Hi, I'd like you to design a pneumatic three-jaw centring gripper for robots that load lathes and machining centres. We sell handling equipment through automation dealers, whose customers are tired of running a bundle of hoses and sensor leads up the arm. So the valves and electronics go inside the gripper, with one 8 mm hose and one five-pole, A-coded M12 lead (IO-Link, port class B, 24 V, 0.12 A at most). The robot must be able to read where the jaws are. We expect to build about 300 a year. It's a premium product: force and reliability come before price, but don't waste money.

Each jaw moves 13 mm, all three in step, in under half a second. At 6 bar I need 5,200 N in all when gripping outwards, enough for a 26 kg part held in its bore at friction 0.1 and a safety factor of 2. By the same rule it should hold 7 kg gripped from outside. Shop air varies from 4 to 7 bar, and it must still work at 4. If air or power fails, a 5 kg part held in its bore must not drop. The fingers also see up to 3,300 N along the gripper's axis, shared by the three jaws. There's coolant spray and chips, so IP64.

It has to fit existing robot plates: three screws on a 112 mm circle, M10 from below or M8 from above, and two 6 mm dowels on the same circle. Customers' fingers use two M8 screws 24 mm apart with 12 mm centring sleeves. Keep it inside a 190 mm circle, leaving out the lead, no more than 130 mm high and under 6 kg.

**Design reasoning**

## What the grip asks for

- Bore grip: 26 kg × 9.81 × 2 / 0.1 = 5,100 N, so the 5,200 N target covers it.
- Outside grip: 7 kg needs 1,370 N.
- Air or power lost: 5 kg needs 980 N outwards, with no energy from outside.
- Axial load: 3,300 N, or 1,100 N a jaw.

The bore grip is both the strongest case and the one that must survive a failure. Whatever stores energy should therefore push the jaws open.

## One piston, or three

| Choice | Option | At the brief's limits | Result |
|---|---|---|---|
| Drive | Three radial cylinders | 55 mm bores even with a spring in each; about 60 high with walls, plus 29 for jaws and 46 for a valve foot = 135 mm | Too tall, and needs a linkage to keep step |
| | One piston and a wedge | One 95 mm bore | Chosen; the wedge keeps the jaws in step |
| Wedge slope to the axis | 45° | 13 mm travel, about 4,200 N | Too weak |
| | 30° | 22.5 mm travel, 40% more air a stroke | Stronger, but 6.5 mm taller in both the cylinder and the jaws |
| | 39° | 16.05 mm travel, 5,300 N | Drawn; the check valves and a soft or stiff spring call for a smaller slope |
| Hold after a failure | Air trapped by check valves | The 5 kg part goes once leakage brings it below about 1.7 bar | Depends on tight seals |
| | Spring under the piston | 1,210 N at the jaws | Chosen; it costs closing force |

The bolt circle settles the bore. M10 threads on a 56 mm radius reach in to 51, so a 47.5 mm bore radius leaves 3.5 mm of wall.

## Force from air to jaw

At 6 bar the piston gives 0.6 × π × 47.5² = 4,250 N. The spring adds 1,420 N with the jaws open and 2,270 N closed. I allow 130 N for ring friction and 25 N for the jaw lips. With friction of 0.08 on wedge and rails, the 39° slope passes on 0.96 of the piston's force:

- Opening, at the weak end: (4,250 + 1,420 − 130) × 0.96 − 25 = 5,300 N. Air alone would give only 3,900 N, so the spring is part of the grip.
- Closing, at the weak end: the rod side gives 4,100 N, so (4,100 − 2,270 − 130) × 0.96 − 25 = 1,600 N.

## Hiding a 45 mm spring

The spring is 74 mm outside, of 8 mm wire, 88 mm long when free and 45 mm when the jaws are closed. Set between flat faces it would make the gripper over 150 mm high. It therefore sinks into a ring groove in the valve foot and a cup in the piston, and the gripper stays 116.7 mm high. The groove's floor lies only 1.2 mm above the valve bores, which needs a proof-pressure test.

The wire goes from 550 to 880 MPa at each closing. Peened valve-spring wire should bear that, but its maker must confirm the fatigue limit for 8 mm wire before release. The closed spring stays 7 mm short of solid.

## Wedge, jaws and rails

Three T-shaped bars on the wedge run in sloping T-slots in the jaws, so it both pushes and pulls. At 7 bar with the jaws open, each driving face carries about 3,080 N on some 140 mm², or 22 MPa. Wedge and jaws are case-hardened, and their opening and closing flanks are ground.

Each jaw slides between two trapezoidal rails. At worst the wedge lifts it with 2,410 N and the load with 1,100 N. Over two flanks, each 6 mm wide in plan and about 50 mm long, that averages under 6 MPa. The rails sit in seats 1.75 mm deep, which take the lift; the M5 screws only keep them there.

A steel sleeve guides the piston in a collar under the cylinder roof. One M8 screw clamps piston, sleeve and wedge. The collar stops the piston when open, and a boss under the piston stops it on the foot when closed.

## Valves on a small current

A valve seat of 4.5 mm needs 9.5 N at 6 bar. That is a lot to ask of a 1 W coil over a 1 mm lift. The two bought 3/2 cartridges therefore use the coil only to switch pilot air, which pushes a 6 mm piston with 17 N. One valve works at a time: its supply draws 45 mA, plus 40 mA for the logic. With no current both chambers vent and the spring takes over.

Channels milled in the foot's underside link the valves, under a gasket and a screwed plate. A bought Hall sensor beside the bore reads a ring magnet on the piston, so the piston can go in at any angle.

## Keeping coolant out

A blue TPU lip seal covers each jaw's top edges and outer end. It is moulded over a bent steel carrier, which keeps its long tongue flat. Rubber and foam gaskets close the covers. An M5 port, plugged as delivered, can admit purge air at up to 0.5 bar.

## Making 300 a year

| Pieces | Material | Process | What it asks of the shape |
|---|---|---|---|
| Housing, valve module | Aluminium 7075-T6 | Turned and milled from bar, hard anodised | Round body, cutter radii in pockets |
| Piston | Aluminium 7075-T6 | Turned, spring groove milled, hard anodised | Fully round |
| Rails, jaws, wedge | 16MnCr5 | Milled, case-hardened, ground | Open flanks for the wheel |
| Rod sleeve | 16MnCr5 | Turned, hardened, ground | One plain running diameter |
| Spring | Spring steel | Coiled, ends ground, peened, preset | Flat seats |
| Jaw seal | TPU | Moulded over its carrier | Lip that strips off the tool |
| Seal carrier | Steel DC01 | Laser cut, bent, phosphated | One bend |
| Top cover, channel plate | Stainless 304 | Laser cut, countersunk | Flat |
| Mask, access cover | Aluminium 5052-H32 | Laser cut, anodised | Flat |
| Valve retainer | Aluminium 6061-T6 | Milled, anodised | Keyed holes with cutter radii |
| Cable flange | Stainless 303 | Milled from two sides | Nose and flange in line |
| Gaskets, labels, window | NBR, foam, PC, acrylic | Cut from sheet | Flat |
| Control board | FR4 | Etched, reflowed | Fills its pocket |

A cast housing would still need its bore, slots and seats cut, so a casting tool has little to save here.

## Wires that never move

The lead's five cores run round a groove in the foot to two plugs on the board. The position sensor's three cores go to a third. Valves and pressure sensor plug into the board's back, while a screwed retainer takes their thrust. No wire crosses a moving joint.

## Assembly and service

1. Fit the rod ring, rails and labels, then slide in the sealed jaws.
2. With the jaws drawn out, lower the wedge; its bars pull them in.
3. Enter piston and sleeve from below and tighten the M8 screw.
4. Build the foot separately, with its valves, wiring, board and covers.
5. Turn the housing over, place gasket and spring, and draw the foot home with six M5 × 70 screws. They have 29.5 mm of thread to engage against 27 mm of spring preload, so no press is needed.
6. Clamp the position sensor in its groove, then fit the top cover, hand bleeds, plugs, filter and air fitting.

The same screws let the spring down for service, once both chambers have been bled by hand. Each chamber's G1/8 port has a bought hand bleed for this, opened with a key. A plain plug would have to be unscrewed against whatever air a stuck valve or a check valve had trapped.

## Check against the brief

- **Stroke 13 mm, in step:** met, 16.05 × tan 39° = 13.0 mm, all from one wedge.
- **Under 0.5 s:** to be tested. About 1.1 litres of free air at 250 l/min suggests 0.3 s.
- **5,200 N outwards:** missed with a soft spring, otherwise to be tested. The sum gives 5,300 N at the weak end, but that 2% margin rests on the assumed friction and leaves out what a finger's lever adds in the rails. The check valve asked for below, opening at 0.1 bar, takes another 0.01 × π × 47.5² × 0.96 = 68 N. A spring 10% too soft takes 0.1 × 1,420 × 0.96 = 136 N more, which leaves about 5,090 N. The wedge therefore needs a slope below 39°, and the longer piston travel has to be worked out.
- **26 kg in a bore:** missed with a soft spring, otherwise to be tested; the same sum gives 27 kg, but just under 26 kg with the check valve and a soft spring, which the smaller slope must mend.
- **7 kg from outside:** missed with a stiff spring, otherwise to be tested with real fingers; the sum gives 8 kg at 6 bar. The check valve and a spring 10% too stiff leave (4,100 − 68 − 2,270 − 227 − 130) × 0.96 − 25 = 1,320 N, or 6.7 kg: a miss that the smaller slope must mend too.
- **Works at 4 bar:** missed, as nothing yet stops the robot from lifting a part that weak air can't hold. Whether the jaws close is to be tested. The sum leaves 330 N at the piston with the jaws closed, and a spring 10% too stiff would take 230 N of that. The check valve takes 0.1 / 6 × 4,100 = 68 N more. With it, outside grip falls to about 230 N, enough for only 1.2 kg. A 7 kg part would drop: it needs ((1,370 + 25) / 0.96 + 130 + 2,270) / 4,100 × 6 + 0.1 = 5.7 bar. In a bore, 4 bar gives about 3,870 N, enough for 19.7 kg but not for 26. Before release, the pressure sensor must therefore move from the spring side to the inlet, so that the controller can forbid a lift below the pressure that the part needs. Its place has to be worked out with the rest of the valve pocket: the way to the feed channel runs under the spring groove and between the valve bores, which are 4 mm apart, and the retainer's lower screw sits there.
- **Works at 7 bar:** to be shown by the proof-pressure test of the groove's floor. The bore's wall is thinnest at the drill points of the G1/8 ports, 1.9 mm, and even there 0.7 × 47.5 / 1.9 gives only 17.5 MPa.
- **5 kg held after a failure:** to be tested with real fingers; the sum gives 6.2 kg.
- **3,300 N axial:** to be tested. The average rail pressure is low, but the grip force on a finger's lever tilts the jaw and loads the rails' ends, so the test must also set the longest finger.
- **Jaw position readable:** provided; accuracy to be tested.
- **0.12 A:** met, about 0.085 A.
- **190 mm circle, 130 mm high:** met, 169 and 116.7 mm.
- **Under 6 kg:** met; the pieces are estimated at 4.5 kg.
- **IP64:** to be tested.
- **Robot plate, fingers, hose and lead:** met. Three M10 threads, 8.5 mm inside to pass M8, and two 6 H7 dowel holes lie on the 112 mm circle; each jaw has two M8 threads 24 mm apart with 12 H7 seats; the fitting takes an 8 mm hose, and the M12 plug is five-pole, A-coded.
- **Price:** not costed.

Two hazards and one trade-off remain. An outside grip opens when air or power fails. A bore part much over 6 kg may slip then too. Holding these parts after a failure is missed so far, and no gripper should be released until each chamber has a pilot-operated check valve that opens at 0.1 bar or less. Still to be worked out are room for the two in the foot, the air ways that pilot each from the other chamber's line, and a pilot ratio that still opens them at 4 bar. The model has neither these check valves nor the pressure sensor at the inlet. A leak test must show how long 7 kg stays held from outside, and 26 kg in a bore. And changing the lead means taking the gripper off the robot and opening the channel plate.

design.py (build123d, millimetres) builds the pieces and their assembly, and ends with product, the parts list, where each made piece names the folder of its shop programs. Its other words: bodies: what moves as one, the first standing still; joins: how the copies of a body hold; joints: a tree, each at 0 in the pose drawn; stops: copies that meet at the end of a range; loops: pins that close a linkage; springs: their two ends; cables: drawn only; order: each copy with the way it comes from, and how far; show: about six seconds of the product at work; stands: false if it is held, hung or bolted down; mounted: what a wall, door or bench holds; along: threaded on before the wire is fixed; part_of: the larger machine; yearly: how many are made in a year; spec: the ratings, loads, sizes and flows of such a product; aside: pushed off its place meanwhile; drives: what moves each axis; tools: tool points with their payload. Part 1 of 2:

FILE: design.py
"""Pneumatic three-jaw centring gripper with its valves and IO-Link electronics in the foot.

13 mm a jaw, spring opens. Drawn with the jaws closed; the mounting face is z = 0, and heights count from it.
"""
from math import cos, radians, sin, sqrt, tan

from build123d import *


# ---- Body and arms
BODY_R = 62.5
ARMS = (180, 300, 60)
VALLEYS = (0, 120, 240)
JOINT_Z = 48  # valve module below, housing above
ARM_Z, STEP_Z, TOP_Z = 78, 91.5, 114.5
ARM_END, ARM_W = 80, 62
CORNER_R, VALLEY_R, BLEND_R, ROOT_R, EDGE = 4.5, 12, 20, 2, 0.4
ENTRY = 0.5  # lead-in chamfers
FLUTE_AT, FLUTE_W = 61.25, 12.5  # the groove down the body under each arm
SLOT_W, FLOOR_Z = 32.5, 87.5
BOLT_R, NOTCH_W, NOTCH_Z = 56, 14, 84
DOWELS = (150, 330)  # 6 H7 in the mounting face
TOP_HOLE_AT, SIDE_HOLE_Y, END_HOLE_Z, END_THREAD_Z = 51, 20, 96, 83.5
LABEL_AT, LABEL_Z, LABEL_L, LABEL_H, LABEL_R, FILM = 48.5, 102.2, 46.5, 16.5, 4, 0.5
PORTS, PORT_Z, SPOT_D, SPOT_AT = (225, 255), 63.5, 19, 61  # A and B
PASSAGE_A, PASSAGE_B, PASSAGE_R, PASSAGE_D, CROSS_Z = 221, 259, 53.5, 4, 79
PURGE, PURGE_Z, PURGE_RISE = 104, 86, 6  # purge air, 0.5 bar at most, is all the pressure that the wedge room and the top cover see
KEYHOLE, KEYHOLE_WAY = 135, 150  # the sensor groove: where it lies, and the way its neck faces
KEYHOLE_R, KEYHOLE_D, NECK_W = 55.5, 6.2, 4
TIES, TIE_R, TIE_HEAD_Z, TIE_L = (15, 45, 165, 195, 285, 315), 55.5, 7.5, 70  # module screws, threaded to the head
TIE_GRIP = TIE_HEAD_Z + TIE_L - JOINT_Z  # more than the spring's preload travel, so the screws wind it up and let it down
PIN_AT, PIN_R = 30, 55  # the dowel that clocks the module
G18, G14 = dict(tap=9.73, pitch=0.907), dict(tap=13.16, pitch=1.337)  # ISO 228 G1/8 and G1/4

# ---- Top cover
COVER_AT, COVER_R, COVER_T, COVER_SCREW_R, COVER_PIN_R = 20, 15, 2, 25, 31
THIN, THIN_SET = 0.5, 0.4  # the cover's rubber seal, free and squeezed
THICK, THICK_SET = 1, 0.8  # rubber gaskets
FOAM, FOAM_SET = 2, 1.35  # the window's gasket, which takes up the stack under it

# ---- Guides and jaws, along an arm
STROKE = 13
RAIL_Z, RAIL_H, RAIL_FROM, RAIL_TIP, RAIL_BACK, FLANK = 101, 14, 10.5, 10, 18, 30
RAIL_SCREWS, RAIL_HEAD_Y = (34, 59), 25  # under the label plates
PLAY = 0.03  # on each ground flank
JAW_W, JAW_Z, SHOULDER_Z, JAW_NOSE, JAW_END, JAW_GROOVE = 32.2, 87.8, 112, 6, 64, 9.6
PAD_W, PAD_FROM, PAD_Z, PAD_UNDER_Z = 20, 26, 116.7, 113
FINGER_HOLES, SLEEVE_D, SLEEVE_DEPTH = (34, 58), 12, 2.5  # 12 H7 seats for the centring sleeves, which go in with the user's fingers
GREASE_POCKETS = (24, 39, 54)
SEAL_T, SEAL_FROM, SEAL_SCREW_Z = 2, 9.7, 94
# The seal's lip is a thin blade that bends by 0.2. Its flanks are listed as (distance from the slot's wall, height over the jaw)
LIP, LIP_BACK, LIP_GROOVE = ((0.6, 0), (0.6, 0.5), (-0.2, SEAL_T)), ((1.25, 0.6), (0.5, SEAL_T)), ((1.7, 0.6), (1.8, SEAL_T))
CARRIER_T, CARRIER_BEND, CARRIER_IN, CARRIER_WINDOW_Z, SKIN = 1, 1, 2.3, 110.3, 0.6  # the steel in the seal, and the TPU over its edges
JAW_EDGE = 0.8  # a chamfer that clears the carrier's bend
FLAP_L, RIB_W, RIB_H = 2, 0.8, 0.15  # the tongue ends in a soft flap, whose rib wipes the cover seal
PAD_END = JAW_END + SEAL_T

# ---- Wedge
SLOPE = 39  # to the body axis
WEDGE_Z, WEDGE_H, WEDGE_FOOT, WEDGE_TIP, HUB_R = 87.7, 10, 29.5, 28.7, 12.5
BAR_W, BAR_T, WEB_W, HOOK_T, HOOK_GAP, SIDE_GAP = 15, 5, 8, 4.5, 0.3, 0.15
HOOK_PLAY = 0.03  # opening and closing flanks are both ground
WEB_ROOT = 1  # radius where a web leaves the hub; it lies behind the hook's room
GROOVE_W = HOOK_T + HOOK_GAP + WEB_ROOT
RATIO = tan(radians(SLOPE))
TRAVEL = round(STROKE / RATIO, 2)

# ---- Cylinder
BORE_R, ROOF_Z, ROOF_CORNER, ROD_D, ROD_PLAY = 47.5, 83.5, 1, 18, 0.05
COLLAR_R, COLLAR_Z = 15, 75  # hangs from the roof: it guides the rod and stops the piston
ROD_RING_Z, ROD_RING_W, ROD_RING_D = 84.25, 2.5, 21.45  # groove for an O-ring 17.5 x 2, squeezed 12.5%
GASKET_R, EAR_R, GASKET_ROOM, GASKET_WAY = 50.3, 4.9, 0.4, 5.2  # the squeezed rubber has room to spread
PISTON_R, SKIRT_Z, LAND_Z, CROWN_Z = 47.45, 53, 63, 67.2
PISTON_RING_Z, PISTON_RING_W, PISTON_RING_R = 58, 4, 44.9  # groove for an O-ring 89.5 x 3, squeezed 13%
STOP_R, STOP_Z = COLLAR_R + 1, COLLAR_Z - TRAVEL
BOSS_R, BOSS_Z, GUIDE_R, GUIDE_Z, CUP_R, CUP_Z = 12, 38.8, 28.3, 47, 38.7, 63.7
HEAD_R, HEAD_Z, ROD_Z, ROD_TOP, ROD_BORE = 7, 47, 54, WEDGE_Z + 2, 8.5  # the central screw ends inside the wedge, clear of the cover seal
END_RING_Z, END_RING_W, END_RING_D = 56.7, 2, 15.6  # groove for an O-ring 15.5 x 1.5
SCREW_RING_W, SCREW_RING_D = 2, 10.4  # seat for an O-ring 8 x 1.5 on the screw's plain shank
MAGNET_D, MAGNET_BORE, MAGNET_H = 92, 86, 3  # a ring, so the sensor reads the same however the piston is turned
# 53 N/mm; 550 to 880 MPa with the curvature factor, which peened valve-spring wire bears for good; closed, it stays 7 short of solid
SPRING_D, SPRING_WIRE, SPRING_COILS, SPRING_FREE, WELL_Z = 74, 8, 2.75, 88, 18.7
SPRING_L = CUP_Z - WELL_Z

# ---- Valve module. Its own x runs along the valves, from the exhaust to the display.
VALVE_AXIS = 90
INLET, EXHAUST, ACCESS = 335.5 - VALVE_AXIS, 264.5 - VALVE_AXIS, 139 - VALVE_AXIS
FLAT_AT, FLAT_Z = 60, {INLET: (5, 45.5), EXHAUST: (5, 43)}  # each flat clears the corners of the hexagon that turns on it
INLET_Z, EXHAUST_Z, LEAD_Z = 35, 32, 16.5
FITTING_RING_W, FITTING_RING_D = 1.15, 13.7  # groove in the fitting's face for its O-ring 9.5 x 1.5
SPIGOT_R, SPIGOT_Z, SPILL_Z = 47.47, 52.5, 45
WELL_R, ISLAND_R, ISLAND_Z, RECESS_R = 38, 27.7, 46.2, 13  # the spring's ring groove
VALVE_Y, VALVE_Z, VALVE_NOSE, VENT_D = 7.5, 12, -4, 8
VALVE_STEPS = ((11, 18, 10.3), (10, 8, 0.3), (9, -2, VALVE_NOSE))  # bore, its ring and its end: each ring passes the ports in a wider bore
FEED_X, WORK_X, VENT_X, POPPET_LIFT = 13, 3, -8, 1
PILOT_D, PILOT_X, PILOT_L = 6, 21, 4  # the piston by which the valve's own supply air moves its poppet
PLATE_R, PLATE_EAR_R, PLATE_T, PLATE_Z, FIT = 49, 6, 4, 0.2, 0.2
PLATE_BOSS_Z, PLATE_BOSS_D, LAND = PLATE_Z + PLATE_T, 6, 3  # the plate lands on a boss at each screw; width of the gasket's lands
CEILING_Z = PLATE_BOSS_Z + THICK_SET
CHANNEL_W, CHANNEL_Z, DUCT_W, DUCT_Z = 4, 9, 6, 10.5  # air channels and exhaust duct
RISER_B, RISER_R = (WORK_X, -18), 43.5
PLATE_SCREWS = ((15, -31.2), (30, -17), (30, 17), (14, 31), (-10, -22), (-16, 15), (-37, -18), (-35, 22), (-14, 39.5))
WIRE_R, WIRE_W, WIRE_TOP, WIRE_RISE, WIRE_END = 43.5, 6, 32, -65, 23.5  # wire grooves
SUPPLY_CORE_D, SENSOR_CORE_D = 1.25, 0.8  # 0.25 and 0.08 mm2
BACK_X, DISPLAY_X, DISPLAY_Z, DISPLAY_H = 44, 59, 25, 43
POCKET, WINDOW, WINDOW_T, MASK_T = (36, 38, 3.2), (40, 42, 5.2), 1.5, 2  # width, height, corner
LINK, LINK_X = (7.5, 14, 3.2), 38.5  # two slots join the pocket to the wire grooves; the leads pass them with their plugs on
RETAINER_T, RETAINER_BOSS_H, RETAINER_BOSS_D = 2, 3, 5
RETAINER_SCREWS = ((0, -9.5), (-10.5, 11), (10.5, 11))  # they take the thrust of the valves and the pressure sensor; the board takes none
BOARD_T, NOTCH_Y, SENSOR_NOTCH = 1, 11.5, (-6, 2.5)
BOARD_X, WINDOW_X = BACK_X + RETAINER_T + RETAINER_BOSS_H, DISPLAY_X - MASK_T - WINDOW_T
POSTS = ((0, -15.3), (-14.3, 15.3), (14.3, 15.3))  # standoffs, on the board
VALVE_TAIL, GAUGE_TAIL, TAIL_PLAY = (7, 2.5), (4.6, 1.5), 0.05  # diameter and flat of the tails that the retainer clocks
VALVE_PLUG, GAUGE_PLUG, PIN_L, STRIP_H = (2, 2.54, 0.5), (3, 1.27, 0.4), 2.5, 2.8  # count, pitch and diameter of the pins; their socket strips
GAUGE, GAUGE_D, GAUGE_L = (-4, 15), 6, 3.5  # pressure sensor, in the pocket's floor
# Side-entry sockets JST PH (wires to 0.25 mm2) and JST SH (to 0.08 mm2): pitch, width beyond the end poles, length, height, depth of the mouth
JST, PLUG_OUT, PH_ROW = dict(PH=(2, 3.9, 7.6, 4.8, 4.85), SH=(1, 3, 4.25, 2.9, 3)), 2, 6.25
SOCKETS = dict(Supply=("PH", 3, (-6.5, 3.6), 180), Power=("PH", 2, (-6.5, -4.4), 180), Sensor=("SH", 3, (14.3, 3.5), -90))  # series, poles, mouth and its way
LIGHT_SLOT = (3.6, 4.2, 11, 2.5)  # in the mask: centre, length, width
ACCESS_Z, ACCESS_COVER, ACCESS_SEAT, ACCESS_POCKET, ACCESS_FLOOR = 26, (22, 36, 3.2), (22, 25, 3.2), (13, 19, 3.2), 45
ACCESS_AT, ACCESS_T, ACCESS_SCREWS = 59.5, 2, ((6.5, 14.2), (-6.5, -14.2))
SENSOR_Z, SENSOR_L, SENSOR_SCREW = 44.5, 46, 42  # its set screw lies past the magnet's travel
SENSOR_WAY, SENSOR_WAY_R = 5.8, 55.1  # the hole under it passes its plug, and lies inward, away from the access gasket's seat
KEYHOLE_RING_W, KEYHOLE_RING_D = 1.4, 7.7  # seat for an O-ring 6 x 1, which keeps the weather from the wires
EARTH, EARTH_Z = 30 - VALVE_AXIS, 24
FLANGE_R, FLANGE_EAR_R, FLANGE_SCREW, FLANGE_T = 8.5, 4.5, 11, 4
GLAND_D, NOSE_L, LEAD_D, LEAD_IN = 10, 6, 5.3, 7  # the lead's plugs pass the gland
NOSE_RING_Z, NOSE_RING_W, NOSE_RING_D = -3.5, 2, 7.6  # groove for an O-ring 7.5 x 1.5
LEAD_L, PLUG_L, GRIP_GROOVES = 45, 32, (16, 18.5, 21)  # free cable, and the plug's moulded grip

UP, DOWN = Vector(0, 0, 1), Vector(0, 0, -1)
ON_BASE = (Align.CENTER, Align.CENTER, Align.MIN)
POINT = tan(radians(31))  # depth of a 118 degree drill point for each mm of radius


def polar(r, angle, z=0):
    return Vector(r * cos(radians(angle)), r * sin(radians(angle)), z)


def level(z):
    return Plane.XY.offset(z)


def facing(angle, r, z, side=0):
    """An upright plane at radius r that looks outward; its y points up."""
    return Plane(polar(r, angle, z) + polar(side, angle + 90), polar(1, angle + 90), polar(1, angle))


def flank(arm, side, u, z, y=ARM_W / 2):
    """A plane on the left (1) or right (-1) flank of an arm."""
    return facing(arm + 90 * side, y, z, -side * u)


def on_module(r, angle, z=0):
    """A place of the housing in the module's own frame."""
    return polar(r, angle - VALVE_AXIS, z)


def slope(behind):
    """The wedge's driving face, or a plane so far behind it. Its x runs down the slope, its z looks at the jaw."""
    return Plane((WEDGE_FOOT, 0, WEDGE_Z), (sin(radians(SLOPE)), 0, -cos(radians(SLOPE))), (cos(radians(SLOPE)), 0, sin(radians(SLOPE)))).offset(-behind)


def turned(profile):
    """A solid of revolution about z through (r, z)."""
    with BuildPart() as part:
        with BuildSketch(Plane.XZ):
            Polygon(*profile, align=None)
        revolve(axis=Axis.Z)
    return part.part


def hole(at, along, d, depth, **more):
    """One drilled hole; more: tap, tap_depth, pitch, countersink, ream, flat (a flat floor) or through."""
    return dict(at=Vector(at), along=Vector(along).normalized(), d=d, depth=depth, **more)


def into(plane, d, depth, **more):
    return hole(plane.origin, -plane.z_dir, d, depth, **more)


def drill(holes):
    """Cuts the holes from the piece that is being built."""
    cutters = []
    for h in holes:
        r = h.get("ream", h["d"]) / 2
        mouth = h.get("tap", 2 * r) / 2
        sink = h.get("countersink", 0) / 2
        profile = [(0, 0), (sink, 0), (mouth, sink - mouth)] if sink else [(0, 0), (mouth, 0)]
        if "tap" in h:
            profile += [(mouth, h["tap_depth"]), (r, h["tap_depth"])]
        if h["depth"] > h.get("tap_depth", 0):
            profile.append((r, h["depth"]))
        profile.append((0, h["depth"] + (0 if h.get("flat") or h.get("through") else r * POINT)))
        cutters.append(Plane(h["at"], z_dir=h["along"]) * turned(profile))
    if cutters:
        add(cutters, mode=Mode.SUBTRACT)


def rounded(size, less=0):
    """A rectangle (width, height, corner radius), made smaller all round by less."""
    with BuildSketch() as sketch:
        RectangleRounded(size[0] - 2 * less, size[1] - 2 * less, size[2] - less)
    return sketch.sketch


def track(points, width):
    """The slot that a cutter of this width leaves along the points."""
    with BuildSketch() as sketch:
        for a, b in zip(points, points[1:]):
            middle = (Vector(a) + Vector(b)) / 2
            SlotCenterPoint((middle.X, middle.Y), tuple(b)[:2], width)
    return sketch.sketch


def corners(sketch, near, far):
    return [v for v in sketch.vertices() if near < Vector(v).length < far]


def disc(r, start):
    """Adds a circle whose edge starts at that angle, where something else covers it."""
    with Locations(Rot(0, 0, start)):
        Circle(r)


# ---------------------------------------------------------------- Housing

def arms_outline(with_body=False):
    """The three arms from above: with round valleys, or blended into the body."""
    with BuildSketch() as sketch:
        with PolarLocations(ARM_END / 2, 3, ARMS[0]):
            Rectangle(ARM_END, ARM_W)
        fillet(corners(sketch, ARM_END, 2 * ARM_END), CORNER_R)
        if with_body:
            disc(BODY_R, ARMS[0])
        fillet(corners(sketch, 1, BODY_R + 1), BLEND_R if with_body else VALLEY_R)
    return sketch.sketch


def slots_outline(width, length=ARM_END + 1):
    with BuildSketch() as sketch:
        with PolarLocations(length / 2, 3, ARMS[0]):
            Rectangle(length, width)
    return sketch.sketch


def cover_outline(less=0):
    with BuildSketch() as sketch:
        RegularPolygon(COVER_AT, 3, rotation=VALLEYS[0])
        offset(amount=COVER_R - less)
    return sketch.sketch


def gasket_outline(less=0):
    """A ring round the bore with an ear at each air passage."""
    with BuildSketch() as sketch:
        disc(GASKET_R - less, PASSAGE_A)
        with Locations([polar(PASSAGE_R, a) for a in (PASSAGE_A, PASSAGE_B)]):
            Circle(EAR_R - less)
        fillet(corners(sketch, GASKET_R - 1, GASKET_R + 0.01), 2)
    return sketch.sketch


def open_slots(angles, r, width):
    """Round-ended slots from radius r out through the body's side."""
    with BuildSketch() as sketch:
        for a in angles:
            add(track([polar(r, a), polar(BODY_R + width, a)], width))
    return sketch.sketch


SEAT_Z = TOP_Z - THIN_SET
FLANKS = [(arm, side) for arm in ARMS for side in (1, -1)]
PURGE_WAY = polar(-cos(radians(PURGE_RISE)), PURGE, sin(radians(PURGE_RISE)))
PURGE_MOUTH = polar(BODY_R, PURGE, PURGE_Z) - PURGE_WAY * 0.6
HOUSING_HOLES = dict(
    top=[hole(polar(COVER_SCREW_R, a, SEAT_Z), DOWN, 2.5, 8.5, tap=3, tap_depth=7) for a in VALLEYS]
    + [hole(polar(COVER_PIN_R, a, SEAT_Z), DOWN, 2.9, 6, ream=3) for a in VALLEYS[1:]]  # for attachments
    + [hole(flank(*f, TOP_HOLE_AT, TOP_Z, SIDE_HOLE_Y).origin, DOWN, 2.5, 5.5, tap=3, tap_depth=4.5, countersink=4.4) for f in FLANKS],
    under=[hole(polar(BOLT_R, a, JOINT_Z), UP, 8.5, NOTCH_Z - JOINT_Z + 1, tap=10, tap_depth=18, through=True) for a in VALLEYS]
    + [hole(polar(TIE_R, a, JOINT_Z), UP, 4.2, TIE_GRIP + 2.6, tap=5, tap_depth=TIE_GRIP + 1.3, countersink=5.6) for a in TIES]
    + [hole(polar(PIN_R, PIN_AT, JOINT_Z), UP, 4.1, 5.2, countersink=4.8)]
    + [hole(polar(PASSAGE_R, a, JOINT_Z), UP, PASSAGE_D, z - JOINT_Z) for a, z in ((PASSAGE_A, CROSS_Z - 0.5), (PASSAGE_B, PORT_Z))]
    + [hole(polar(KEYHOLE_R, KEYHOLE, JOINT_Z), UP, KEYHOLE_D, STEP_Z - JOINT_Z + 1, through=True, countersink=KEYHOLE_D + 0.6)],
    flanks=[into(flank(*f, u, RAIL_Z), 9.5, ARM_W / 2 - RAIL_HEAD_Y, flat=True) for f in FLANKS for u in RAIL_SCREWS]
    + [into(flank(*f, u, RAIL_Z), 5.5, ARM_W / 2 - RAIL_BACK + 0.5, through=True) for f in FLANKS for u in RAIL_SCREWS],
    ports=[into(facing(a, BODY_R, PORT_Z), SPOT_D, BODY_R - SPOT_AT, flat=True) for a in PORTS]
    + [into(facing(a, SPOT_AT, PORT_Z), 8.8, 9, tap_depth=5.5, **G18) for a in PORTS],
    jig=[into(facing(a, ARM_END, END_HOLE_Z, y), 2.5, 7, tap=3, tap_depth=6) for a in ARMS for y in (SIDE_HOLE_Y, -SIDE_HOLE_Y)]
    + [into(facing(a, ARM_END, END_THREAD_Z), 4.2, 10, tap=5, tap_depth=8, countersink=6) for a in ARMS]
    + [into(facing(PASSAGE_A, BODY_R, CROSS_Z), 4.2, 8.5, tap=5, tap_depth=6.5), into(facing(PASSAGE_A, BODY_R, CROSS_Z), 3.5, 16)]
    + [hole(PURGE_MOUTH, PURGE_WAY, 4.2, 10, tap=5, tap_depth=8), hole(PURGE_MOUTH, PURGE_WAY, 4.2, 42)],
)
BORE_PROFILE = [(BORE_R + ENTRY, JOINT_Z + THICK_SET), (BORE_R, JOINT_Z + THICK_SET + 1.5), (BORE_R, ROOF_Z - ROOF_CORNER), (BORE_R - ROOF_CORNER, ROOF_Z)]


def valleys():
    """The room between the arms above the step; its floor runs into their flanks with a radius."""
    with BuildPart() as room:
        with BuildSketch(level(STEP_Z)):
            Circle(2 * ARM_END)
            add(arms_outline(), mode=Mode.SUBTRACT)
        extrude(amount=TOP_Z - STEP_Z)
        fillet(room.faces().sort_by(Axis.Z)[0].inner_wires()[0].edges(), ROOT_R)
    return room.part


def make_housing():
    with BuildPart() as housing:
        with Locations((0, 0, JOINT_Z)):
            Cylinder(BODY_R, ARM_Z - JOINT_Z, rotation=(0, 0, ARMS[0]), align=ON_BASE)
        extrude(level(JOINT_Z) * open_slots(ARMS, FLUTE_AT, FLUTE_W), ARM_Z - JOINT_Z, mode=Mode.SUBTRACT)
        extrude(level(ARM_Z) * arms_outline(with_body=True), TOP_Z - ARM_Z)
        add(valleys(), mode=Mode.SUBTRACT)
        chamfer(housing.faces().sort_by(Axis.Z)[-1].edges(), EDGE)
        # Jaw slots, rail seats, screw notches and the seat of the cover seal
        with BuildSketch(level(FLOOR_Z)):
            add(slots_outline(SLOT_W))
            with PolarLocations(ARM_END, 3, ARMS[0]):  # flared mouths lead the seals' lips in
                Trapezoid(SLOT_W + 4 * ENTRY, 2 * ENTRY, 45, rotation=90)
        extrude(amount=TOP_Z - FLOOR_Z, mode=Mode.SUBTRACT)
        extrude(level(RAIL_Z) * slots_outline(2 * RAIL_BACK), RAIL_H / 2, both=True, mode=Mode.SUBTRACT)
        extrude(level(NOTCH_Z) * open_slots(VALLEYS, BOLT_R, NOTCH_W), STEP_Z - NOTCH_Z, mode=Mode.SUBTRACT)
        extrude(level(SEAT_Z) * cover_outline(0.4), THIN_SET, mode=Mode.SUBTRACT)
        # Cylinder bore, rod guide with its ring groove, gasket seat
        rod, low, high = ROD_D / 2, ROD_RING_Z - ROD_RING_W / 2, ROD_RING_Z + ROD_RING_W / 2
        add(turned([(0, JOINT_Z), (BORE_R + ENTRY, JOINT_Z), *BORE_PROFILE, (COLLAR_R, ROOF_Z), (COLLAR_R, COLLAR_Z), (rod + ENTRY, COLLAR_Z), (rod, COLLAR_Z + ENTRY),
                    (rod, low), (ROD_RING_D / 2, low), (ROD_RING_D / 2, high), (rod, high), (rod, FLOOR_Z), (0, FLOOR_Z)]), mode=Mode.SUBTRACT)
        extrude(level(JOINT_Z) * gasket_outline(), THICK_SET, mode=Mode.SUBTRACT)
        # Label recesses and the neck of the sensor groove
        for f in FLANKS:
            extrude(flank(*f, LABEL_AT, LABEL_Z) * rounded((LABEL_L, LABEL_H, LABEL_R)), -FILM, mode=Mode.SUBTRACT)
        with Locations(Plane(polar(KEYHOLE_R, KEYHOLE, JOINT_Z), polar(1, KEYHOLE_WAY), UP)):
            Box(10, NECK_W, STEP_Z - JOINT_Z, align=(Align.MIN, Align.CENTER, Align.MIN), mode=Mode.SUBTRACT)
        for holes in HOUSING_HOLES.values():
            drill(holes)
    return housing.part


def flat_piece(outline, thickness, holes=()):
    """A piece of sheet that lies on z = 0."""
    with BuildPart() as piece:
        extrude(outline, thickness)
        drill(holes)
    return piece.part


def through(points, thickness, d, **more):
    return [hole((p[0], p[1], thickness), DOWN, d, thickness, through=True, **more) for p in map(tuple, points)]


COVER_SCREWS = [polar(COVER_SCREW_R, a) for a in VALLEYS]
COVER_HOLES = through(COVER_SCREWS, COVER_T, 4, countersink=6.72)


def make_top_cover():
    return flat_piece(cover_outline(), COVER_T, COVER_HOLES)


def make_cover_seal():
    return flat_piece(cover_outline(0.6), THIN, through(COVER_SCREWS, THIN, 3.4))


def make_label_plate():
    return flat_piece(rounded((LABEL_L, LABEL_H, LABEL_R), 0.15), FILM)


def make_cylinder_gasket():
    with BuildPart() as gasket:
        with BuildSketch():
            add(gasket_outline(GASKET_ROOM))
            Circle(BORE_R + 0.1, mode=Mode.SUBTRACT)
            with Locations(polar(PASSAGE_R, PASSAGE_A)):
                Circle(GASKET_WAY / 2, mode=Mode.SUBTRACT)
            add(track([polar(PASSAGE_R, PASSAGE_B), polar(WELL_R, PASSAGE_B)], GASKET_WAY), mode=Mode.SUBTRACT)
        extrude(amount=THICK)
    return gasket.part


# ---------------------------------------------------------------- Guides, jaws and wedge

def rail_half(y, play=0):
    """Half the height of a rail's trapezoid at y from the middle of the slot."""
    return RAIL_H / 2 - (SLOT_W / 2 - y) * tan(radians(FLANK)) + play / cos(radians(FLANK))


def rail_grooves(floor, play):
    """The two trapezoids across an arm in which the rails lie."""
    with BuildSketch() as sketch:
        for side in (1, -1):
            ends = [(side * y, way * rail_half(y, play)) for y, way in ((floor, -1), (RAIL_BACK, -1), (RAIL_BACK, 1), (floor, 1))]
            Polygon(*ends[::side], align=None)
    return facing(0, 0, RAIL_Z) * sketch.sketch


RAIL_L, RAIL_T, RAIL_FOOT = ARM_END - RAIL_FROM, RAIL_BACK - RAIL_TIP, RAIL_H - 0.03
RAIL_HOLES = [hole((u - RAIL_FROM, 0, RAIL_T), DOWN, 4.2, RAIL_T, tap=5, tap_depth=RAIL_T, through=True) for u in RAIL_SCREWS]


def rail_section():
    shoulder = RAIL_T - (RAIL_FOOT / 2 - rail_half(RAIL_TIP)) / tan(radians(FLANK))
    half = [(RAIL_FOOT / 2, 0), (RAIL_FOOT / 2, shoulder), (rail_half(RAIL_TIP), RAIL_T)]
    with BuildSketch(Plane.YZ) as sketch:
        Polygon(*half, *[(-y, z) for y, z in half[::-1]], align=None)
    return sketch.sketch


def make_rail():
    """Lies on its back along x; left and right rails are the same piece."""
    with BuildPart() as rail:
        extrude(rail_section(), RAIL_L)
        chamfer(rail.faces().filter_by(Axis.X).edges(), ENTRY)
        drill(RAIL_HOLES)
    return rail.part


def jaw_outline():
    """The jaw from above; its nose is pointed so that the three can meet."""
    half = [(JAW_NOSE, JAW_NOSE * sqrt(3) - 0.5), ((JAW_W / 2 + 0.5) / sqrt(3), JAW_W / 2), (JAW_END, JAW_W / 2)]
    return [(x, -y) for x, y in half] + half[::-1]


JAW_HOLES = dict(
    top=[hole((u, 0, PAD_Z), DOWN, 6.8, 16, tap=8, tap_depth=13.5) for u in FINGER_HOLES],
    end=[into(facing(0, JAW_END, SEAL_SCREW_Z), 2.5, 8.5, tap=3, tap_depth=7)],
    sides=[into(flank(0, side, u, RAIL_Z, JAW_GROOVE), 4, 0.8, flat=True) for side in (1, -1) for u in GREASE_POCKETS],
)
T_SLOT = (-PLAY, BAR_T + HOOK_PLAY, BAR_T + HOOK_PLAY + HOOK_T)  # floor, hook flank and nose face, behind the wedge's face


def make_jaw():
    """Lies along +x, closed."""
    floor, hook, nose = T_SLOT
    with BuildPart() as jaw:
        with BuildSketch(level(JAW_Z)):
            Polygon(*jaw_outline(), align=None)
        extrude(amount=SHOULDER_Z - JAW_Z)
        chamfer(jaw.edges().group_by(Axis.X)[-1].sort_by(Axis.Z)[-1], JAW_EDGE)
        with BuildSketch(Plane.XZ):
            Polygon((PAD_FROM, RAIL_Z), (JAW_END, RAIL_Z), (JAW_END, PAD_UNDER_Z), (PAD_END, PAD_UNDER_Z), (PAD_END, PAD_Z), (PAD_FROM, PAD_Z), align=None)
        extrude(amount=PAD_W / 2, both=True)
        extrude(rail_grooves(JAW_GROOVE, PLAY), JAW_END, mode=Mode.SUBTRACT)
        # The sloping nose and its T-slot
        split(bisect_by=slope(nose), keep=Keep.TOP)
        with Locations(slope(nose)):
            Box(100, WEB_W + 2 * SIDE_GAP, HOOK_T, align=ON_BASE, mode=Mode.SUBTRACT)
        with Locations(slope(hook)):
            Box(100, BAR_W + 2 * SIDE_GAP, hook - floor, align=ON_BASE, mode=Mode.SUBTRACT)
        drill([hole((u, 0, PAD_Z), DOWN, SLEEVE_D, SLEEVE_DEPTH, flat=True) for u in FINGER_HOLES])
        for holes in JAW_HOLES.values():
            drill(holes)
    return jaw.part


SEAL_TOP, SEAL_WINDOW = SHOULDER_Z + SEAL_T, PAD_FROM - SEAL_T - 0.2
CARRIER_FROM, CARRIER_HALF = SEAL_FROM + FLAP_L + SKIN, SLOT_W / 2 - CARRIER_IN
SEAL_HOLE = into(facing(0, PAD_END, SEAL_SCREW_Z), 3.6, SEAL_T, countersink=6.72, through=True)
CARRIER_HOLE = into(facing(0, JAW_END + CARRIER_T, SEAL_SCREW_Z), 3.6, CARRIER_T, countersink=6.72 - 2 * (SEAL_T - CARRIER_T), through=True)  # the head bears on steel


def slot_section(gap, top=SEAL_TOP):
    """The corners (y, z) of the way between an arm's floor, walls and rails, so far inside them."""
    wall, tip = SLOT_W / 2 - gap, RAIL_TIP - gap
    half = [(wall, FLOOR_Z + gap), *[(y, RAIL_Z + way * rail_half(y, gap)) for y, way in ((wall, -1), (tip, -1), (tip, 1), (wall, 1))], (wall, top)]
    return half + [(-y, z) for y, z in half[::-1]]


def across_slot(gap, x):
    with BuildSketch(facing(0, x, 0)) as sketch:
        Polygon(*slot_section(gap), align=None)
    return sketch.sketch


def make_seal_carrier():
    """A bent frame round the pad, with a plate over the jaw's end."""
    outer_x, outer_z = JAW_END + CARRIER_T, SHOULDER_Z + CARRIER_T
    with BuildPart() as carrier:
        with BuildSketch(Plane.XZ) as side:
            Polygon((CARRIER_FROM, SHOULDER_Z), (JAW_END, SHOULDER_Z), (JAW_END, FLOOR_Z), (outer_x, FLOOR_Z), (outer_x, outer_z), (CARRIER_FROM, outer_z), align=None)
            for corner, r in (((JAW_END, SHOULDER_Z), CARRIER_BEND), ((outer_x, outer_z), CARRIER_BEND + CARRIER_T)):
                fillet(side.vertices().sort_by_distance(corner)[0], r)
        extrude(amount=SLOT_W / 2, both=True)
        extrude(across_slot(CARRIER_IN, 0), PAD_END, mode=Mode.INTERSECT)
        with Locations((SEAL_WINDOW - SKIN, 0, CARRIER_WINDOW_Z)):
            Box(PAD_END, PAD_W + 2 * SKIN, 5, align=(Align.MIN, Align.CENTER, Align.MIN), mode=Mode.SUBTRACT)
        drill([CARRIER_HOLE])
    return carrier.part


def make_jaw_seal():
    """Moulded over its carrier. One lip runs along the slot's walls, round the rails and across the floor."""
    mitre = Plane((JAW_END, 0, SHOULDER_Z), z_dir=(1, 0, -1))
    with BuildPart() as tongue:
        with BuildSketch(facing(0, SEAL_FROM, SHOULDER_Z)):
            half = [(SLOT_W / 2 - gap, h) for gap, h in (*LIP, *LIP_BACK[::-1], *LIP_GROOVE)]
            Polygon(*half, *[(-y, h) for y, h in half[::-1]], align=None)
        extrude(amount=PAD_END - SEAL_FROM)
        with BuildSketch(facing(0, SEAL_FROM, SHOULDER_Z)):  # a dam at the tip shuts the grooves, which would lead under the cover
            Polygon(*half[:len(LIP)], *[(-y, h) for y, h in half[:len(LIP)][::-1]], align=None)
        extrude(amount=RIB_W)
        split(bisect_by=mitre, keep=Keep.BOTTOM)
    with BuildPart() as seal:
        for flank_of_lip, mode in ((LIP, Mode.ADD), (LIP_BACK, Mode.SUBTRACT), (LIP_GROOVE, Mode.ADD)):
            loft([across_slot(gap, JAW_END + h) for gap, h in flank_of_lip], ruled=True, mode=mode)
        split(bisect_by=mitre, keep=Keep.TOP)
        add(tongue.part)
        # The window for the pad, the hollow under the flap, and the flap's rib
        with BuildSketch(Plane.XZ):
            Polygon((SEAL_WINDOW, SHOULDER_Z), (JAW_END, SHOULDER_Z), (JAW_END, PAD_UNDER_Z), (PAD_END, PAD_UNDER_Z), (PAD_END, SEAL_TOP), (SEAL_WINDOW, SEAL_TOP), align=None)
        extrude(amount=PAD_W / 2, both=True, mode=Mode.SUBTRACT)
        with Locations((SEAL_FROM, 0, SHOULDER_Z)):
            Box(2 * FLAP_L, 2 * CARRIER_HALF, SEAL_T - SKIN, align=ON_BASE, mode=Mode.SUBTRACT)
        with BuildSketch(Plane.XZ):
            Polygon((SEAL_FROM, SEAL_TOP), (SEAL_FROM + RIB_W, SEAL_TOP), (SEAL_FROM + RIB_W / 2, SEAL_TOP + RIB_H), (SEAL_FROM, SEAL_TOP + RIB_H), align=None)
        extrude(amount=SLOT_W / 2, both=True)
        add(make_seal_carrier(), mode=Mode.SUBTRACT)
        drill([SEAL_HOLE])
    return seal.part


def wedge_outline():
    with BuildSketch() as sketch:
        add(slots_outline(BAR_W, WEDGE_TIP))
        disc(HUB_R, ARMS[0])
        fillet(corners(sketch, 1, HUB_R + 1), 3.2)
    return sketch.sketch


def hook_grooves():
    """The two grooves behind a bar, in which the jaw's hooks run. They lie along x, with their wall on the hub at z = 0."""
    with BuildPart() as grooves:
        with Locations([(0, side * (WEB_W / 2 + 10)) for side in (1, -1)]):
            Box(60, 20, GROOVE_W, align=ON_BASE)
        fillet(grooves.edges().filter_by(Axis.X).group_by(Axis.Z)[0], WEB_ROOT)
    return grooves.part


WEDGE_SEAT_D = ROD_D + 0.2
WEDGE_THREAD = hole((0, 0, WEDGE_Z), UP, 6.8, WEDGE_H, tap=8, tap_depth=WEDGE_H, through=True)


def make_wedge():
    with BuildPart() as wedge:
        extrude(level(WEDGE_Z) * wedge_outline(), WEDGE_H)
        chamfer(wedge.faces().sort_by(Axis.Z)[0].edges(), ENTRY)  # leads the bars into the jaws' T-slots
        for arm in ARMS:
            split(bisect_by=Plane(Rot(0, 0, arm) * slope(0).location), keep=Keep.BOTTOM)
            add(Rot(0, 0, arm) * slope(BAR_T + GROOVE_W).location * hook_grooves(), mode=Mode.SUBTRACT)
        drill([hole((0, 0, WEDGE_Z), UP, WEDGE_SEAT_D, ROD_TOP - WEDGE_Z, countersink=WEDGE_SEAT_D + 0.6, flat=True), WEDGE_THREAD])
    return wedge.part


# ---------------------------------------------------------------- Piston, rod and spring

MAGNET_SEAT_R = MAGNET_BORE / 2 - 0.05


def make_piston():
    low, high, rod = PISTON_RING_Z - PISTON_RING_W / 2, PISTON_RING_Z + PISTON_RING_W / 2, ROD_D / 2
    with BuildPart() as piston:
        add(turned([(ROD_BORE / 2, HEAD_Z), (HEAD_R, HEAD_Z), (HEAD_R, BOSS_Z), (BOSS_R, BOSS_Z), (BOSS_R, GUIDE_Z), (GUIDE_R - 1, GUIDE_Z), (GUIDE_R, GUIDE_Z + 1),
                    (GUIDE_R, CUP_Z), (CUP_R, CUP_Z), (CUP_R, SKIRT_Z), (PISTON_R - ENTRY, SKIRT_Z), (PISTON_R, SKIRT_Z + ENTRY), (PISTON_R, low), (PISTON_RING_R, low),
                    (PISTON_RING_R, high), (PISTON_R, high), (PISTON_R, LAND_Z - ENTRY), (PISTON_R - ENTRY, LAND_Z), (MAGNET_SEAT_R, LAND_Z), (MAGNET_SEAT_R, CROWN_Z - ENTRY),
                    (MAGNET_SEAT_R - ENTRY, CROWN_Z), (STOP_R, CROWN_Z), (STOP_R, STOP_Z), (rod + ENTRY, STOP_Z), (rod, STOP_Z - 1), (rod, ROD_Z), (ROD_BORE / 2, ROD_Z)]))
    return piston.part


ROD_R = (ROD_D - ROD_PLAY) / 2
ROD_PROFILE = [(ROD_R - 0.6, ROD_Z), (ROD_R, ROD_Z + 0.6), (ROD_R, ROD_TOP - 1.2), (ROD_R - 0.6, ROD_TOP)]


def make_rod():
    with BuildPart() as rod:
        add(turned([*ROD_PROFILE, (ROD_BORE / 2, ROD_TOP), (ROD_BORE / 2, ROD_Z + SCREW_RING_W), (SCREW_RING_D / 2, ROD_Z + SCREW_RING_W), (SCREW_RING_D / 2, ROD_Z)]))
        with BuildSketch(level(END_RING_Z)):
            Circle(ROD_D)
            Circle(END_RING_D / 2, mode=Mode.SUBTRACT)
        extrude(amount=END_RING_W / 2, both=True, mode=Mode.SUBTRACT)
    return rod.part


def make_spring():
    with BuildPart() as spring:
        Cylinder(SPRING_D / 2, SPRING_L, align=ON_BASE)
        Hole(SPRING_D / 2 - SPRING_WIRE)
    return spring.part


# ---------------------------------------------------------------- Valve module

RISER_A, RISER_OUT = on_module(PASSAGE_R, PASSAGE_A), polar(RISER_R, EXHAUST)
FEED_FOOT, FEED_HEAD = facing(INLET, 40, CEILING_Z, -17.5).origin, polar(45, INLET, INLET_Z)
FEED_WAY = (FEED_HEAD - FEED_FOOT).normalized()
CHANNELS = [
    [(FEED_FOOT.X, FEED_FOOT.Y), (4, -30), (FEED_X, -21), (FEED_X, VALVE_Y)],  # inlet to both valves
    [(WORK_X, VALVE_Y), (WORK_X, 20), (RISER_A.X, RISER_A.Y)],  # valve A to the rod side
    [(WORK_X, -VALVE_Y), RISER_B],  # valve B to the spring side
]
DUCTS = [[(VENT_X, -VALVE_Y), (VENT_X, VALVE_Y)], [(VENT_X, 0), (RISER_OUT.X, RISER_OUT.Y)]]  # both valves to the filter
WIRE_GROOVES = [(INLET - 359, WIRE_RISE + 4, LEAD_Z + 5.5), (WIRE_RISE, -WIRE_END, WIRE_TOP), (WIRE_END, ACCESS + 4, DISPLAY_Z + 1)]  # from, to, ceiling
LINKS = [(side * (POCKET[0] - LINK[0]) / 2, 0) for side in (1, -1)]
SPILL = [on_module(r, PASSAGE_B) for r in (PASSAGE_R, WELL_R - 3)]  # joins port B to the spring side
ON_BACK, ON_BOARD, ON_WINDOW = (facing(0, x, DISPLAY_Z) for x in (BACK_X, BOARD_X, WINDOW_X))
ON_ACCESS = facing(ACCESS, ACCESS_AT, ACCESS_Z)
ON_LEAD = facing(INLET, FLAT_AT, LEAD_Z)
SENSOR_AT = on_module(KEYHOLE_R, KEYHOLE, JOINT_Z)

MODULE_HOLES = dict(
    bolts=[hole(on_module(BOLT_R, a), UP, 10.5, JOINT_Z + 0.3, through=True) for a in VALLEYS],
    under=[hole(on_module(TIE_R, a), UP, 9.5, TIE_HEAD_Z, flat=True) for a in TIES]
    + [hole(on_module(BOLT_R, a), UP, 5.9, 9, ream=6, countersink=6.6) for a in DOWELS]
    + [hole((*p, PLATE_BOSS_Z), UP, 2.5, 8, tap=3, tap_depth=6.8) for p in PLATE_SCREWS],
    top=[hole(on_module(TIE_R, a, JOINT_Z), DOWN, 5.5, JOINT_Z - TIE_HEAD_Z + 0.5, through=True) for a in TIES]
    + [hole(on_module(PIN_R, PIN_AT, JOINT_Z), DOWN, 3.8, 5.6, ream=4.02)]
    + [hole(RISER_A + UP * JOINT_Z, DOWN, PASSAGE_D, 23), hole(on_module(SENSOR_WAY_R, KEYHOLE, JOINT_Z), DOWN, SENSOR_WAY, 16)]
    + [hole(SENSOR_AT, DOWN, KEYHOLE_D, JOINT_Z - SENSOR_Z, flat=True), hole(SENSOR_AT, DOWN, KEYHOLE_RING_D, KEYHOLE_RING_W, flat=True)],
    valves=[into(facing(0, BACK_X, VALVE_Z, y), d - 0.2, BACK_X - x, ream=d, flat=x == VALVE_NOSE) for y in (VALVE_Y, -VALVE_Y) for d, _, x in VALVE_STEPS]
    + [into(facing(0, BACK_X, VALVE_Z, y), VENT_D, BACK_X - VENT_X + DUCT_W / 2, countersink=VALVE_STEPS[0][0] + 0.8) for y in (VALVE_Y, -VALVE_Y)],
    display=[into(Plane(ON_BACK.location * Pos(*p)), 2.05, 5.4, tap=2.5, tap_depth=4.7) for p in RETAINER_SCREWS]
    + [into(Plane(ON_BACK.location * Pos(*GAUGE)), GAUGE_D, GAUGE_L, flat=True, countersink=GAUGE_D + 0.6), into(Plane(ON_BACK.location * Pos(*GAUGE)), 2.05, 6.5)],
    exhaust=[into(facing(EXHAUST, FLAT_AT, EXHAUST_Z), 11.8, 16, tap_depth=8.5, **G14)],
    inlet=[into(facing(INLET, FLAT_AT, INLET_Z), 8.8, 16, tap_depth=7.5, **G18), into(ON_LEAD, GLAND_D, FLAT_AT - WIRE_R, countersink=GLAND_D + 1.2),
           into(facing(INLET, FLAT_AT, LEAD_Z, FLANGE_SCREW), 2.5, 8, tap=3, tap_depth=7)],
    access=[into(Plane(ON_ACCESS.location * Pos(*p)), 2.05, 6, tap=2.5, tap_depth=5) for p in ACCESS_SCREWS],
    jig=[hole(FEED_FOOT - FEED_WAY * 2, FEED_WAY, 5, (FEED_HEAD - FEED_FOOT).length + 2), into(facing(EARTH, BODY_R, EARTH_Z), 3.3, 9, tap=4, tap_depth=7)]
    + [hole(RISER_OUT + UP * CEILING_Z, UP, DUCT_W, EXHAUST_Z - CEILING_Z), hole(RISER_A + UP * CEILING_Z, UP, PASSAGE_D, 23)]
    + [hole((*RISER_B, ISLAND_Z), DOWN, 5, ISLAND_Z - CHANNEL_Z + 0.5)],
)


def plate_outline(more=0):
    """The channel plate: a disc with an ear over riser A."""
    with BuildSketch() as sketch:
        disc(PLATE_R + more, PASSAGE_A - VALVE_AXIS)
        with Locations(RISER_A):
            Circle(PLATE_EAR_R + more)
        fillet(corners(sketch, PLATE_R - 1, PLATE_R + more + 0.01), 3 - more)
    return sketch.sketch


def plate_bosses(more=0):
    with BuildSketch() as sketch:
        with Locations(*PLATE_SCREWS):
            Circle(PLATE_BOSS_D / 2 + more)
    return sketch.sketch


def wire_groove(start, end, width=WIRE_W):
    with BuildSketch() as sketch:
        with BuildLine(mode=Mode.PRIVATE) as line:
            CenterArc((0, 0), WIRE_R, start, end - start)
        SlotArc(line.wire(), width)
    return sketch.sketch


def make_valve_module():
    with BuildPart() as module:
        add(Rot(0, 0, ARMS[0] - VALVE_AXIS) * turned([
            (0, 0), (BODY_R, 0), (BODY_R, JOINT_Z), (SPIGOT_R, JOINT_Z), (SPIGOT_R, SPIGOT_Z - 0.6), (SPIGOT_R - 0.6, SPIGOT_Z), (WELL_R, SPIGOT_Z), (WELL_R, WELL_Z),
            (ISLAND_R, WELL_Z), (ISLAND_R, ISLAND_Z), (RECESS_R, ISLAND_Z), (RECESS_R, BOSS_Z), (0, BOSS_Z)]))
        extrude(open_slots([a - VALVE_AXIS for a in ARMS], FLUTE_AT, FLUTE_W), JOINT_Z, mode=Mode.SUBTRACT)
        extrude(level(SPILL_Z) * track(SPILL, PASSAGE_D), SPIGOT_Z - SPILL_Z, mode=Mode.SUBTRACT)
        # Flats for the inlet, the exhaust and the display
        for angle, r, z, high in [(a, FLAT_AT, (low + top) / 2, top - low) for a, (low, top) in FLAT_Z.items()] + [(0, DISPLAY_X, DISPLAY_Z, DISPLAY_H)]:
            with Locations(facing(angle, r, z)):
                Box(50, high, 5, align=ON_BASE, mode=Mode.SUBTRACT)
        # The electronics pocket and the sensor's access pocket, each with a recess for its lid
        extrude(ON_BACK * rounded(POCKET), BODY_R - BACK_X, mode=Mode.SUBTRACT)
        for p in LINKS:
            extrude(ON_BACK * (Pos(*p) * rounded(LINK)), LINK_X - BACK_X, mode=Mode.SUBTRACT)
        extrude(ON_WINDOW.offset(-FOAM_SET) * rounded(WINDOW), 10, mode=Mode.SUBTRACT)
        extrude(facing(ACCESS, ACCESS_FLOOR, ACCESS_Z) * rounded(ACCESS_POCKET), BODY_R - ACCESS_FLOOR, mode=Mode.SUBTRACT)
        extrude(ON_ACCESS * rounded(ACCESS_COVER), 10, mode=Mode.SUBTRACT)
        extrude(ON_ACCESS * rounded(ACCESS_SEAT), -THICK_SET, mode=Mode.SUBTRACT)
        # Air channels and wire grooves in the underside, shut by the channel plate
        extrude(plate_outline(FIT), CEILING_Z, mode=Mode.SUBTRACT)
        extrude(level(PLATE_BOSS_Z) * plate_bosses(), THICK_SET)
        for paths, width, z in ((CHANNELS, CHANNEL_W, CHANNEL_Z), (DUCTS, DUCT_W, DUCT_Z)):
            for path in paths:
                extrude(track(path, width), z, mode=Mode.SUBTRACT)
        for start, end, z in WIRE_GROOVES:
            extrude(wire_groove(start, end), z, dir=UP, mode=Mode.SUBTRACT)
        for holes in MODULE_HOLES.values():
            drill(holes)
    return module.part


PLATE_HOLES = [hole((*p, 0), UP, 3.4, PLATE_T, through=True, countersink=6.72) for p in PLATE_SCREWS]


def make_channel_plate():
    return flat_piece(plate_outline(), PLATE_T, PLATE_HOLES)


def make_channel_gasket():
    """A web: a land round the rim, and on both sides of each channel and groove."""
    with BuildPart() as gasket:
        with BuildSketch():
            add(plate_outline())
            Circle(PLATE_R - LAND, mode=Mode.SUBTRACT)
            for paths, width in ((CHANNELS, CHANNEL_W), (DUCTS, DUCT_W)):
                for path in paths:
                    add(track(path, width + 2 * LAND + 0.4))
            for start, end in ((WIRE_GROOVES[0][0], WIRE_GROOVES[1][1]), WIRE_GROOVES[2][:2]):
                add(wire_groove(start, end, WIRE_W + 2 * LAND - 1.4))
            add(plate_outline(), mode=Mode.INTERSECT)
        extrude(amount=THICK)
    return gasket.part


def row(count, pitch):
    return [(k - (count - 1) / 2) * pitch for k in range(count)]


def on_socket(use):
    """The middle of a socket's mouth, on the board's top; x looks out of the mouth."""
    _, _, mouth, way = SOCKETS[use]
    return Pos(*mouth, BOARD_T) * Rot(0, 0, way)


VALVE_SPOTS = [(y, VALVE_Z - DISPLAY_Z) for y in (VALVE_Y, -VALVE_Y)]
VALVE_PINS = [(x + u, y) for x, y in VALVE_SPOTS for u in row(*VALVE_PLUG[:2])]
GAUGE_PINS = [(GAUGE[0] + u, GAUGE[1]) for u in row(*GAUGE_PLUG[:2])]
SOCKET_PINS = {use: [tuple((on_socket(use) * Pos(-PH_ROW, y)).position)[:2] for y in row(poles, JST[series][0])] for use, (series, poles, *_) in SOCKETS.items() if series == "PH"}
TAILS = [*[(p, VALVE_TAIL) for p in VALVE_SPOTS], (GAUGE, GAUGE_TAIL)]


def tail_outline(d, flat, more=0):
    """A round with one flat, so that it fits one way only."""
    with BuildSketch() as sketch:
        disc(d / 2 + more, 90)
        split(bisect_by=Plane.XZ.offset(-flat - more), keep=Keep.TOP)
        fillet(sketch.vertices(), 1.1 + more)
    return sketch.sketch


def board_outline():
    """Fills the pocket, whose wall guides it onto the pins, with a notch on each side for the wires."""
    with BuildSketch() as sketch:
        add(rounded(POCKET, FIT))
        for side, (low, high) in ((-1, (-LINK[1] / 2, LINK[1] / 2)), (1, SENSOR_NOTCH)):
            with Locations((side * (NOTCH_Y + 5), (low + high) / 2)):
                RectangleRounded(10, high - low, 2.1, mode=Mode.SUBTRACT)
    return sketch.sketch


RETAINER_H = RETAINER_T + RETAINER_BOSS_H
RETAINER_HOLES = through(RETAINER_SCREWS, RETAINER_T, 2.7, countersink=5.6) + through(POSTS, RETAINER_H, 2.05, tap=2.5, tap_depth=RETAINER_H)


def make_valve_retainer():
    """Holds the valves and the pressure sensor in their bores and clocks them; its bosses carry the board."""
    with BuildPart() as retainer:
        with BuildSketch():
            add(board_outline())
            for p, tail in TAILS:
                add(Pos(*p) * tail_outline(*tail, TAIL_PLAY), mode=Mode.SUBTRACT)
        extrude(amount=RETAINER_T)
        with Locations(*POSTS):
            Cylinder(RETAINER_BOSS_D / 2, RETAINER_H, align=ON_BASE)
        drill(RETAINER_HOLES)
    return retainer.part

def make_control_board():
    sizes = ((POSTS, 2.7), (VALVE_PINS, 1), (GAUGE_PINS, 0.7), *[(pins, 0.75) for pins in SOCKET_PINS.values()])
    return flat_piece(board_outline(), BOARD_T, [h for points, d in sizes for h in through(points, BOARD_T, d)])


MASK_HOLES = through(POSTS, MASK_T, 3, countersink=5.6)
ACCESS_HOLES = through(ACCESS_SCREWS, ACCESS_T, 3, countersink=5.6)


def make_window():
    """The standoffs pass through it, so that no screw bears on the acrylic."""
    return flat_piece(rounded(WINDOW, FIT), WINDOW_T, through(POSTS, WINDOW_T, 5.4))


def frame_gasket(seat, pocket, thickness):
    with BuildPart() as gasket:
        extrude(rounded(seat, FIT), thickness)
        extrude(rounded(pocket), thickness, mode=Mode.SUBTRACT)
    return gasket.part


def make_window_gasket():
    return frame_gasket(WINDOW, POCKET, FOAM)


def make_mask():
    with BuildPart() as mask:
        with BuildSketch():
            add(rounded(WINDOW, FIT))
            with Locations(LIGHT_SLOT[:2]):
                SlotOverall(*LIGHT_SLOT[2:], rotation=90, mode=Mode.SUBTRACT)
        extrude(amount=MASK_T)
        drill(MASK_HOLES)
    return mask.part


def make_access_cover():
    return flat_piece(rounded(ACCESS_COVER, FIT), ACCESS_T, ACCESS_HOLES)


def make_access_gasket():
    return frame_gasket(ACCESS_SEAT, ACCESS_POCKET, THICK)


def flange_outline():
    """A teardrop: two circles and their common tangents."""
    lean = (FLANGE_R - FLANGE_EAR_R) / FLANGE_SCREW
    touch = lambda x, r, side: (x + r * lean, side * r * sqrt(1 - lean**2))
    with BuildSketch() as sketch:
        with BuildLine():
            ThreePointArc(touch(0, FLANGE_R, 1), (-FLANGE_R, 0), touch(0, FLANGE_R, -1))
            ThreePointArc(touch(FLANGE_SCREW, FLANGE_EAR_R, -1), (FLANGE_SCREW + FLANGE_EAR_R, 0), touch(FLANGE_SCREW, FLANGE_EAR_R, 1))
            for side in (1, -1):
                Line(touch(0, FLANGE_R, side), touch(FLANGE_SCREW, FLANGE_EAR_R, side))
        make_face()
    return sketch.sketch


NOSE_D = GLAND_D - 0.1
FLANGE_HOLES = [hole((0, 0, FLANGE_T), DOWN, LEAD_D + 0.2, FLANGE_T + NOSE_L, through=True, countersink=LEAD_D + 1),
                hole((FLANGE_SCREW, 0, FLANGE_T), DOWN, 3.4, FLANGE_T, through=True, countersink=6.72)]


def make_cable_flange():
    with BuildPart() as flange:
        extrude(flange_outline(), FLANGE_T, dir=UP)
        nose, low, high = NOSE_D / 2, NOSE_RING_Z - NOSE_RING_W / 2, NOSE_RING_Z + NOSE_RING_W / 2
        add(turned([(0, -NOSE_L), (nose - ENTRY, -NOSE_L), (nose, ENTRY - NOSE_L), (nose, low), (NOSE_RING_D / 2, low), (NOSE_RING_D / 2, high), (nose, high), (nose, 0), (0, 0)]))
        drill(FLANGE_HOLES)
    return flange.part


# ---------------------------------------------------------------- Bought parts

def with_socket(profile, across, top, depth):
    """A turned part with a hexagon socket."""
    with BuildPart() as part:
        add(turned(profile))
        with BuildSketch(level(top)):
            RegularPolygon(across / 2, 6, major_radius=False)
        extrude(amount=-depth, mode=Mode.SUBTRACT)
    return part.part


def shank(d, length):
    return [(0, -length), (0.4 * d, -length), (d / 2, 0.1 * d - length)]


def make_cap_screw(d, length):  # ISO 4762
    head, key = {5: (8.5, 4), 8: (13, 6)}[d]
    return with_socket([*shank(d, length), (d / 2, 0), (head / 2, 0), (head / 2, 0.9 * d), (head / 2 - 0.1 * d, d), (0, d)], key, d, 0.55 * d)


def make_sunk_screw(d, length):  # ISO 10642
    return with_socket([*shank(d, length), (d / 2, -0.62 * d), (1.12 * d, 0), (0, 0)], {2.5: 1.5, 3: 2}[d], 0, 0.44 * d)


def make_set_screw(d, length):  # ISO 4026
    return with_socket([(0, -length), (0.38 * d, -length), (d / 2, 0.12 * d - length), (d / 2, 0), (0, 0)], d / 2, 0, 0.39 * length)


def make_dowel():  # ISO 2338
    return turned([(0, 0), (1.6, 0), (2, 0.4), (2, 9.6), (1.6, 10), (0, 10)])


def make_o_ring(bore, cord):
    with BuildPart() as ring:
        Torus((bore + cord) / 2, cord / 2)
    return ring.part


def make_magnet():
    return turned([(MAGNET_BORE / 2, 0), (MAGNET_D / 2, 0), (MAGNET_D / 2, MAGNET_H), (MAGNET_BORE / 2, MAGNET_H)])


def make_hand_bleed():
    """Drawn shut, without its inner seat. A key backs off the screw in its end, and the air leaves at the side."""
    r = G18["tap"] / 2
    with BuildPart() as part:
        add(hexagon(13, 0, 5))
        add(turned([(0, -4), (r - 0.5, -4), (r, -3.5), (r, 0), (3, 0), (3, 6), (0, 6)]))
        drill([into(facing(30, 6.5, 2.5), 1.5, 3, flat=True)])
        with BuildSketch(level(6)):
            RegularPolygon(1.5, 6, major_radius=False)
        extrude(amount=-1.5, mode=Mode.SUBTRACT)
    return part.part


def hexagon(across, low, high):
    """A hexagon with chamfered corners."""
    corner = across / sqrt(3)
    with BuildPart() as part:
        with BuildSketch(level(low)):
            RegularPolygon(across / 2, 6, major_radius=False)
        extrude(amount=high - low)
        add(turned([(0, low), (0.48 * across, low), (corner + 0.1, low + 0.9), (corner + 0.1, high - 0.9), (0.48 * across, high), (0, high)]), mode=Mode.INTERSECT)
    return part.part


def make_exhaust_filter():
    with BuildPart() as part:
        add(hexagon(16, 0, 6))
        add(turned([(4.5, -6), (G14["tap"] / 2, -6), (G14["tap"] / 2, 0), (4.5, 0)]))
        drill([hole((0, 0, 0), UP, 9, 4, flat=True), hole((0, 0, 6), DOWN, 13.5, 0.3, flat=True)])
    return part.part


def make_air_fitting():
    """For an 8 mm hose. A key turns it from inside, and the ring in its face seals the parallel thread."""
    r = G18["tap"] / 2
    with BuildPart() as part:
        add(hexagon(16, 0, 6.5))
        drill([hole((0, 0, 0), UP, FITTING_RING_D, FITTING_RING_W, flat=True)])
        add(turned([(0, -5.5), (r, -5.5), (r, 6), (7, 6), (7, 15.8), (6.4, 16.5), (0, 16.5)]))
        drill([hole((0, 0, 16.5), DOWN, d, depth, flat=True) for d, depth in ((10, 4), (8, 15))])
        with BuildSketch(level(-5.5)):
            RegularPolygon(2.5, 6, major_radius=False)
        extrude(amount=7, mode=Mode.SUBTRACT)
    return part.part


def make_release_ring():
    return turned([(4.1, 12.5), (5, 12.5), (5, 18), (7.5, 18), (7.5, 19.6), (6.8, 20.3), (4.6, 20.3), (4.1, 19.8)])
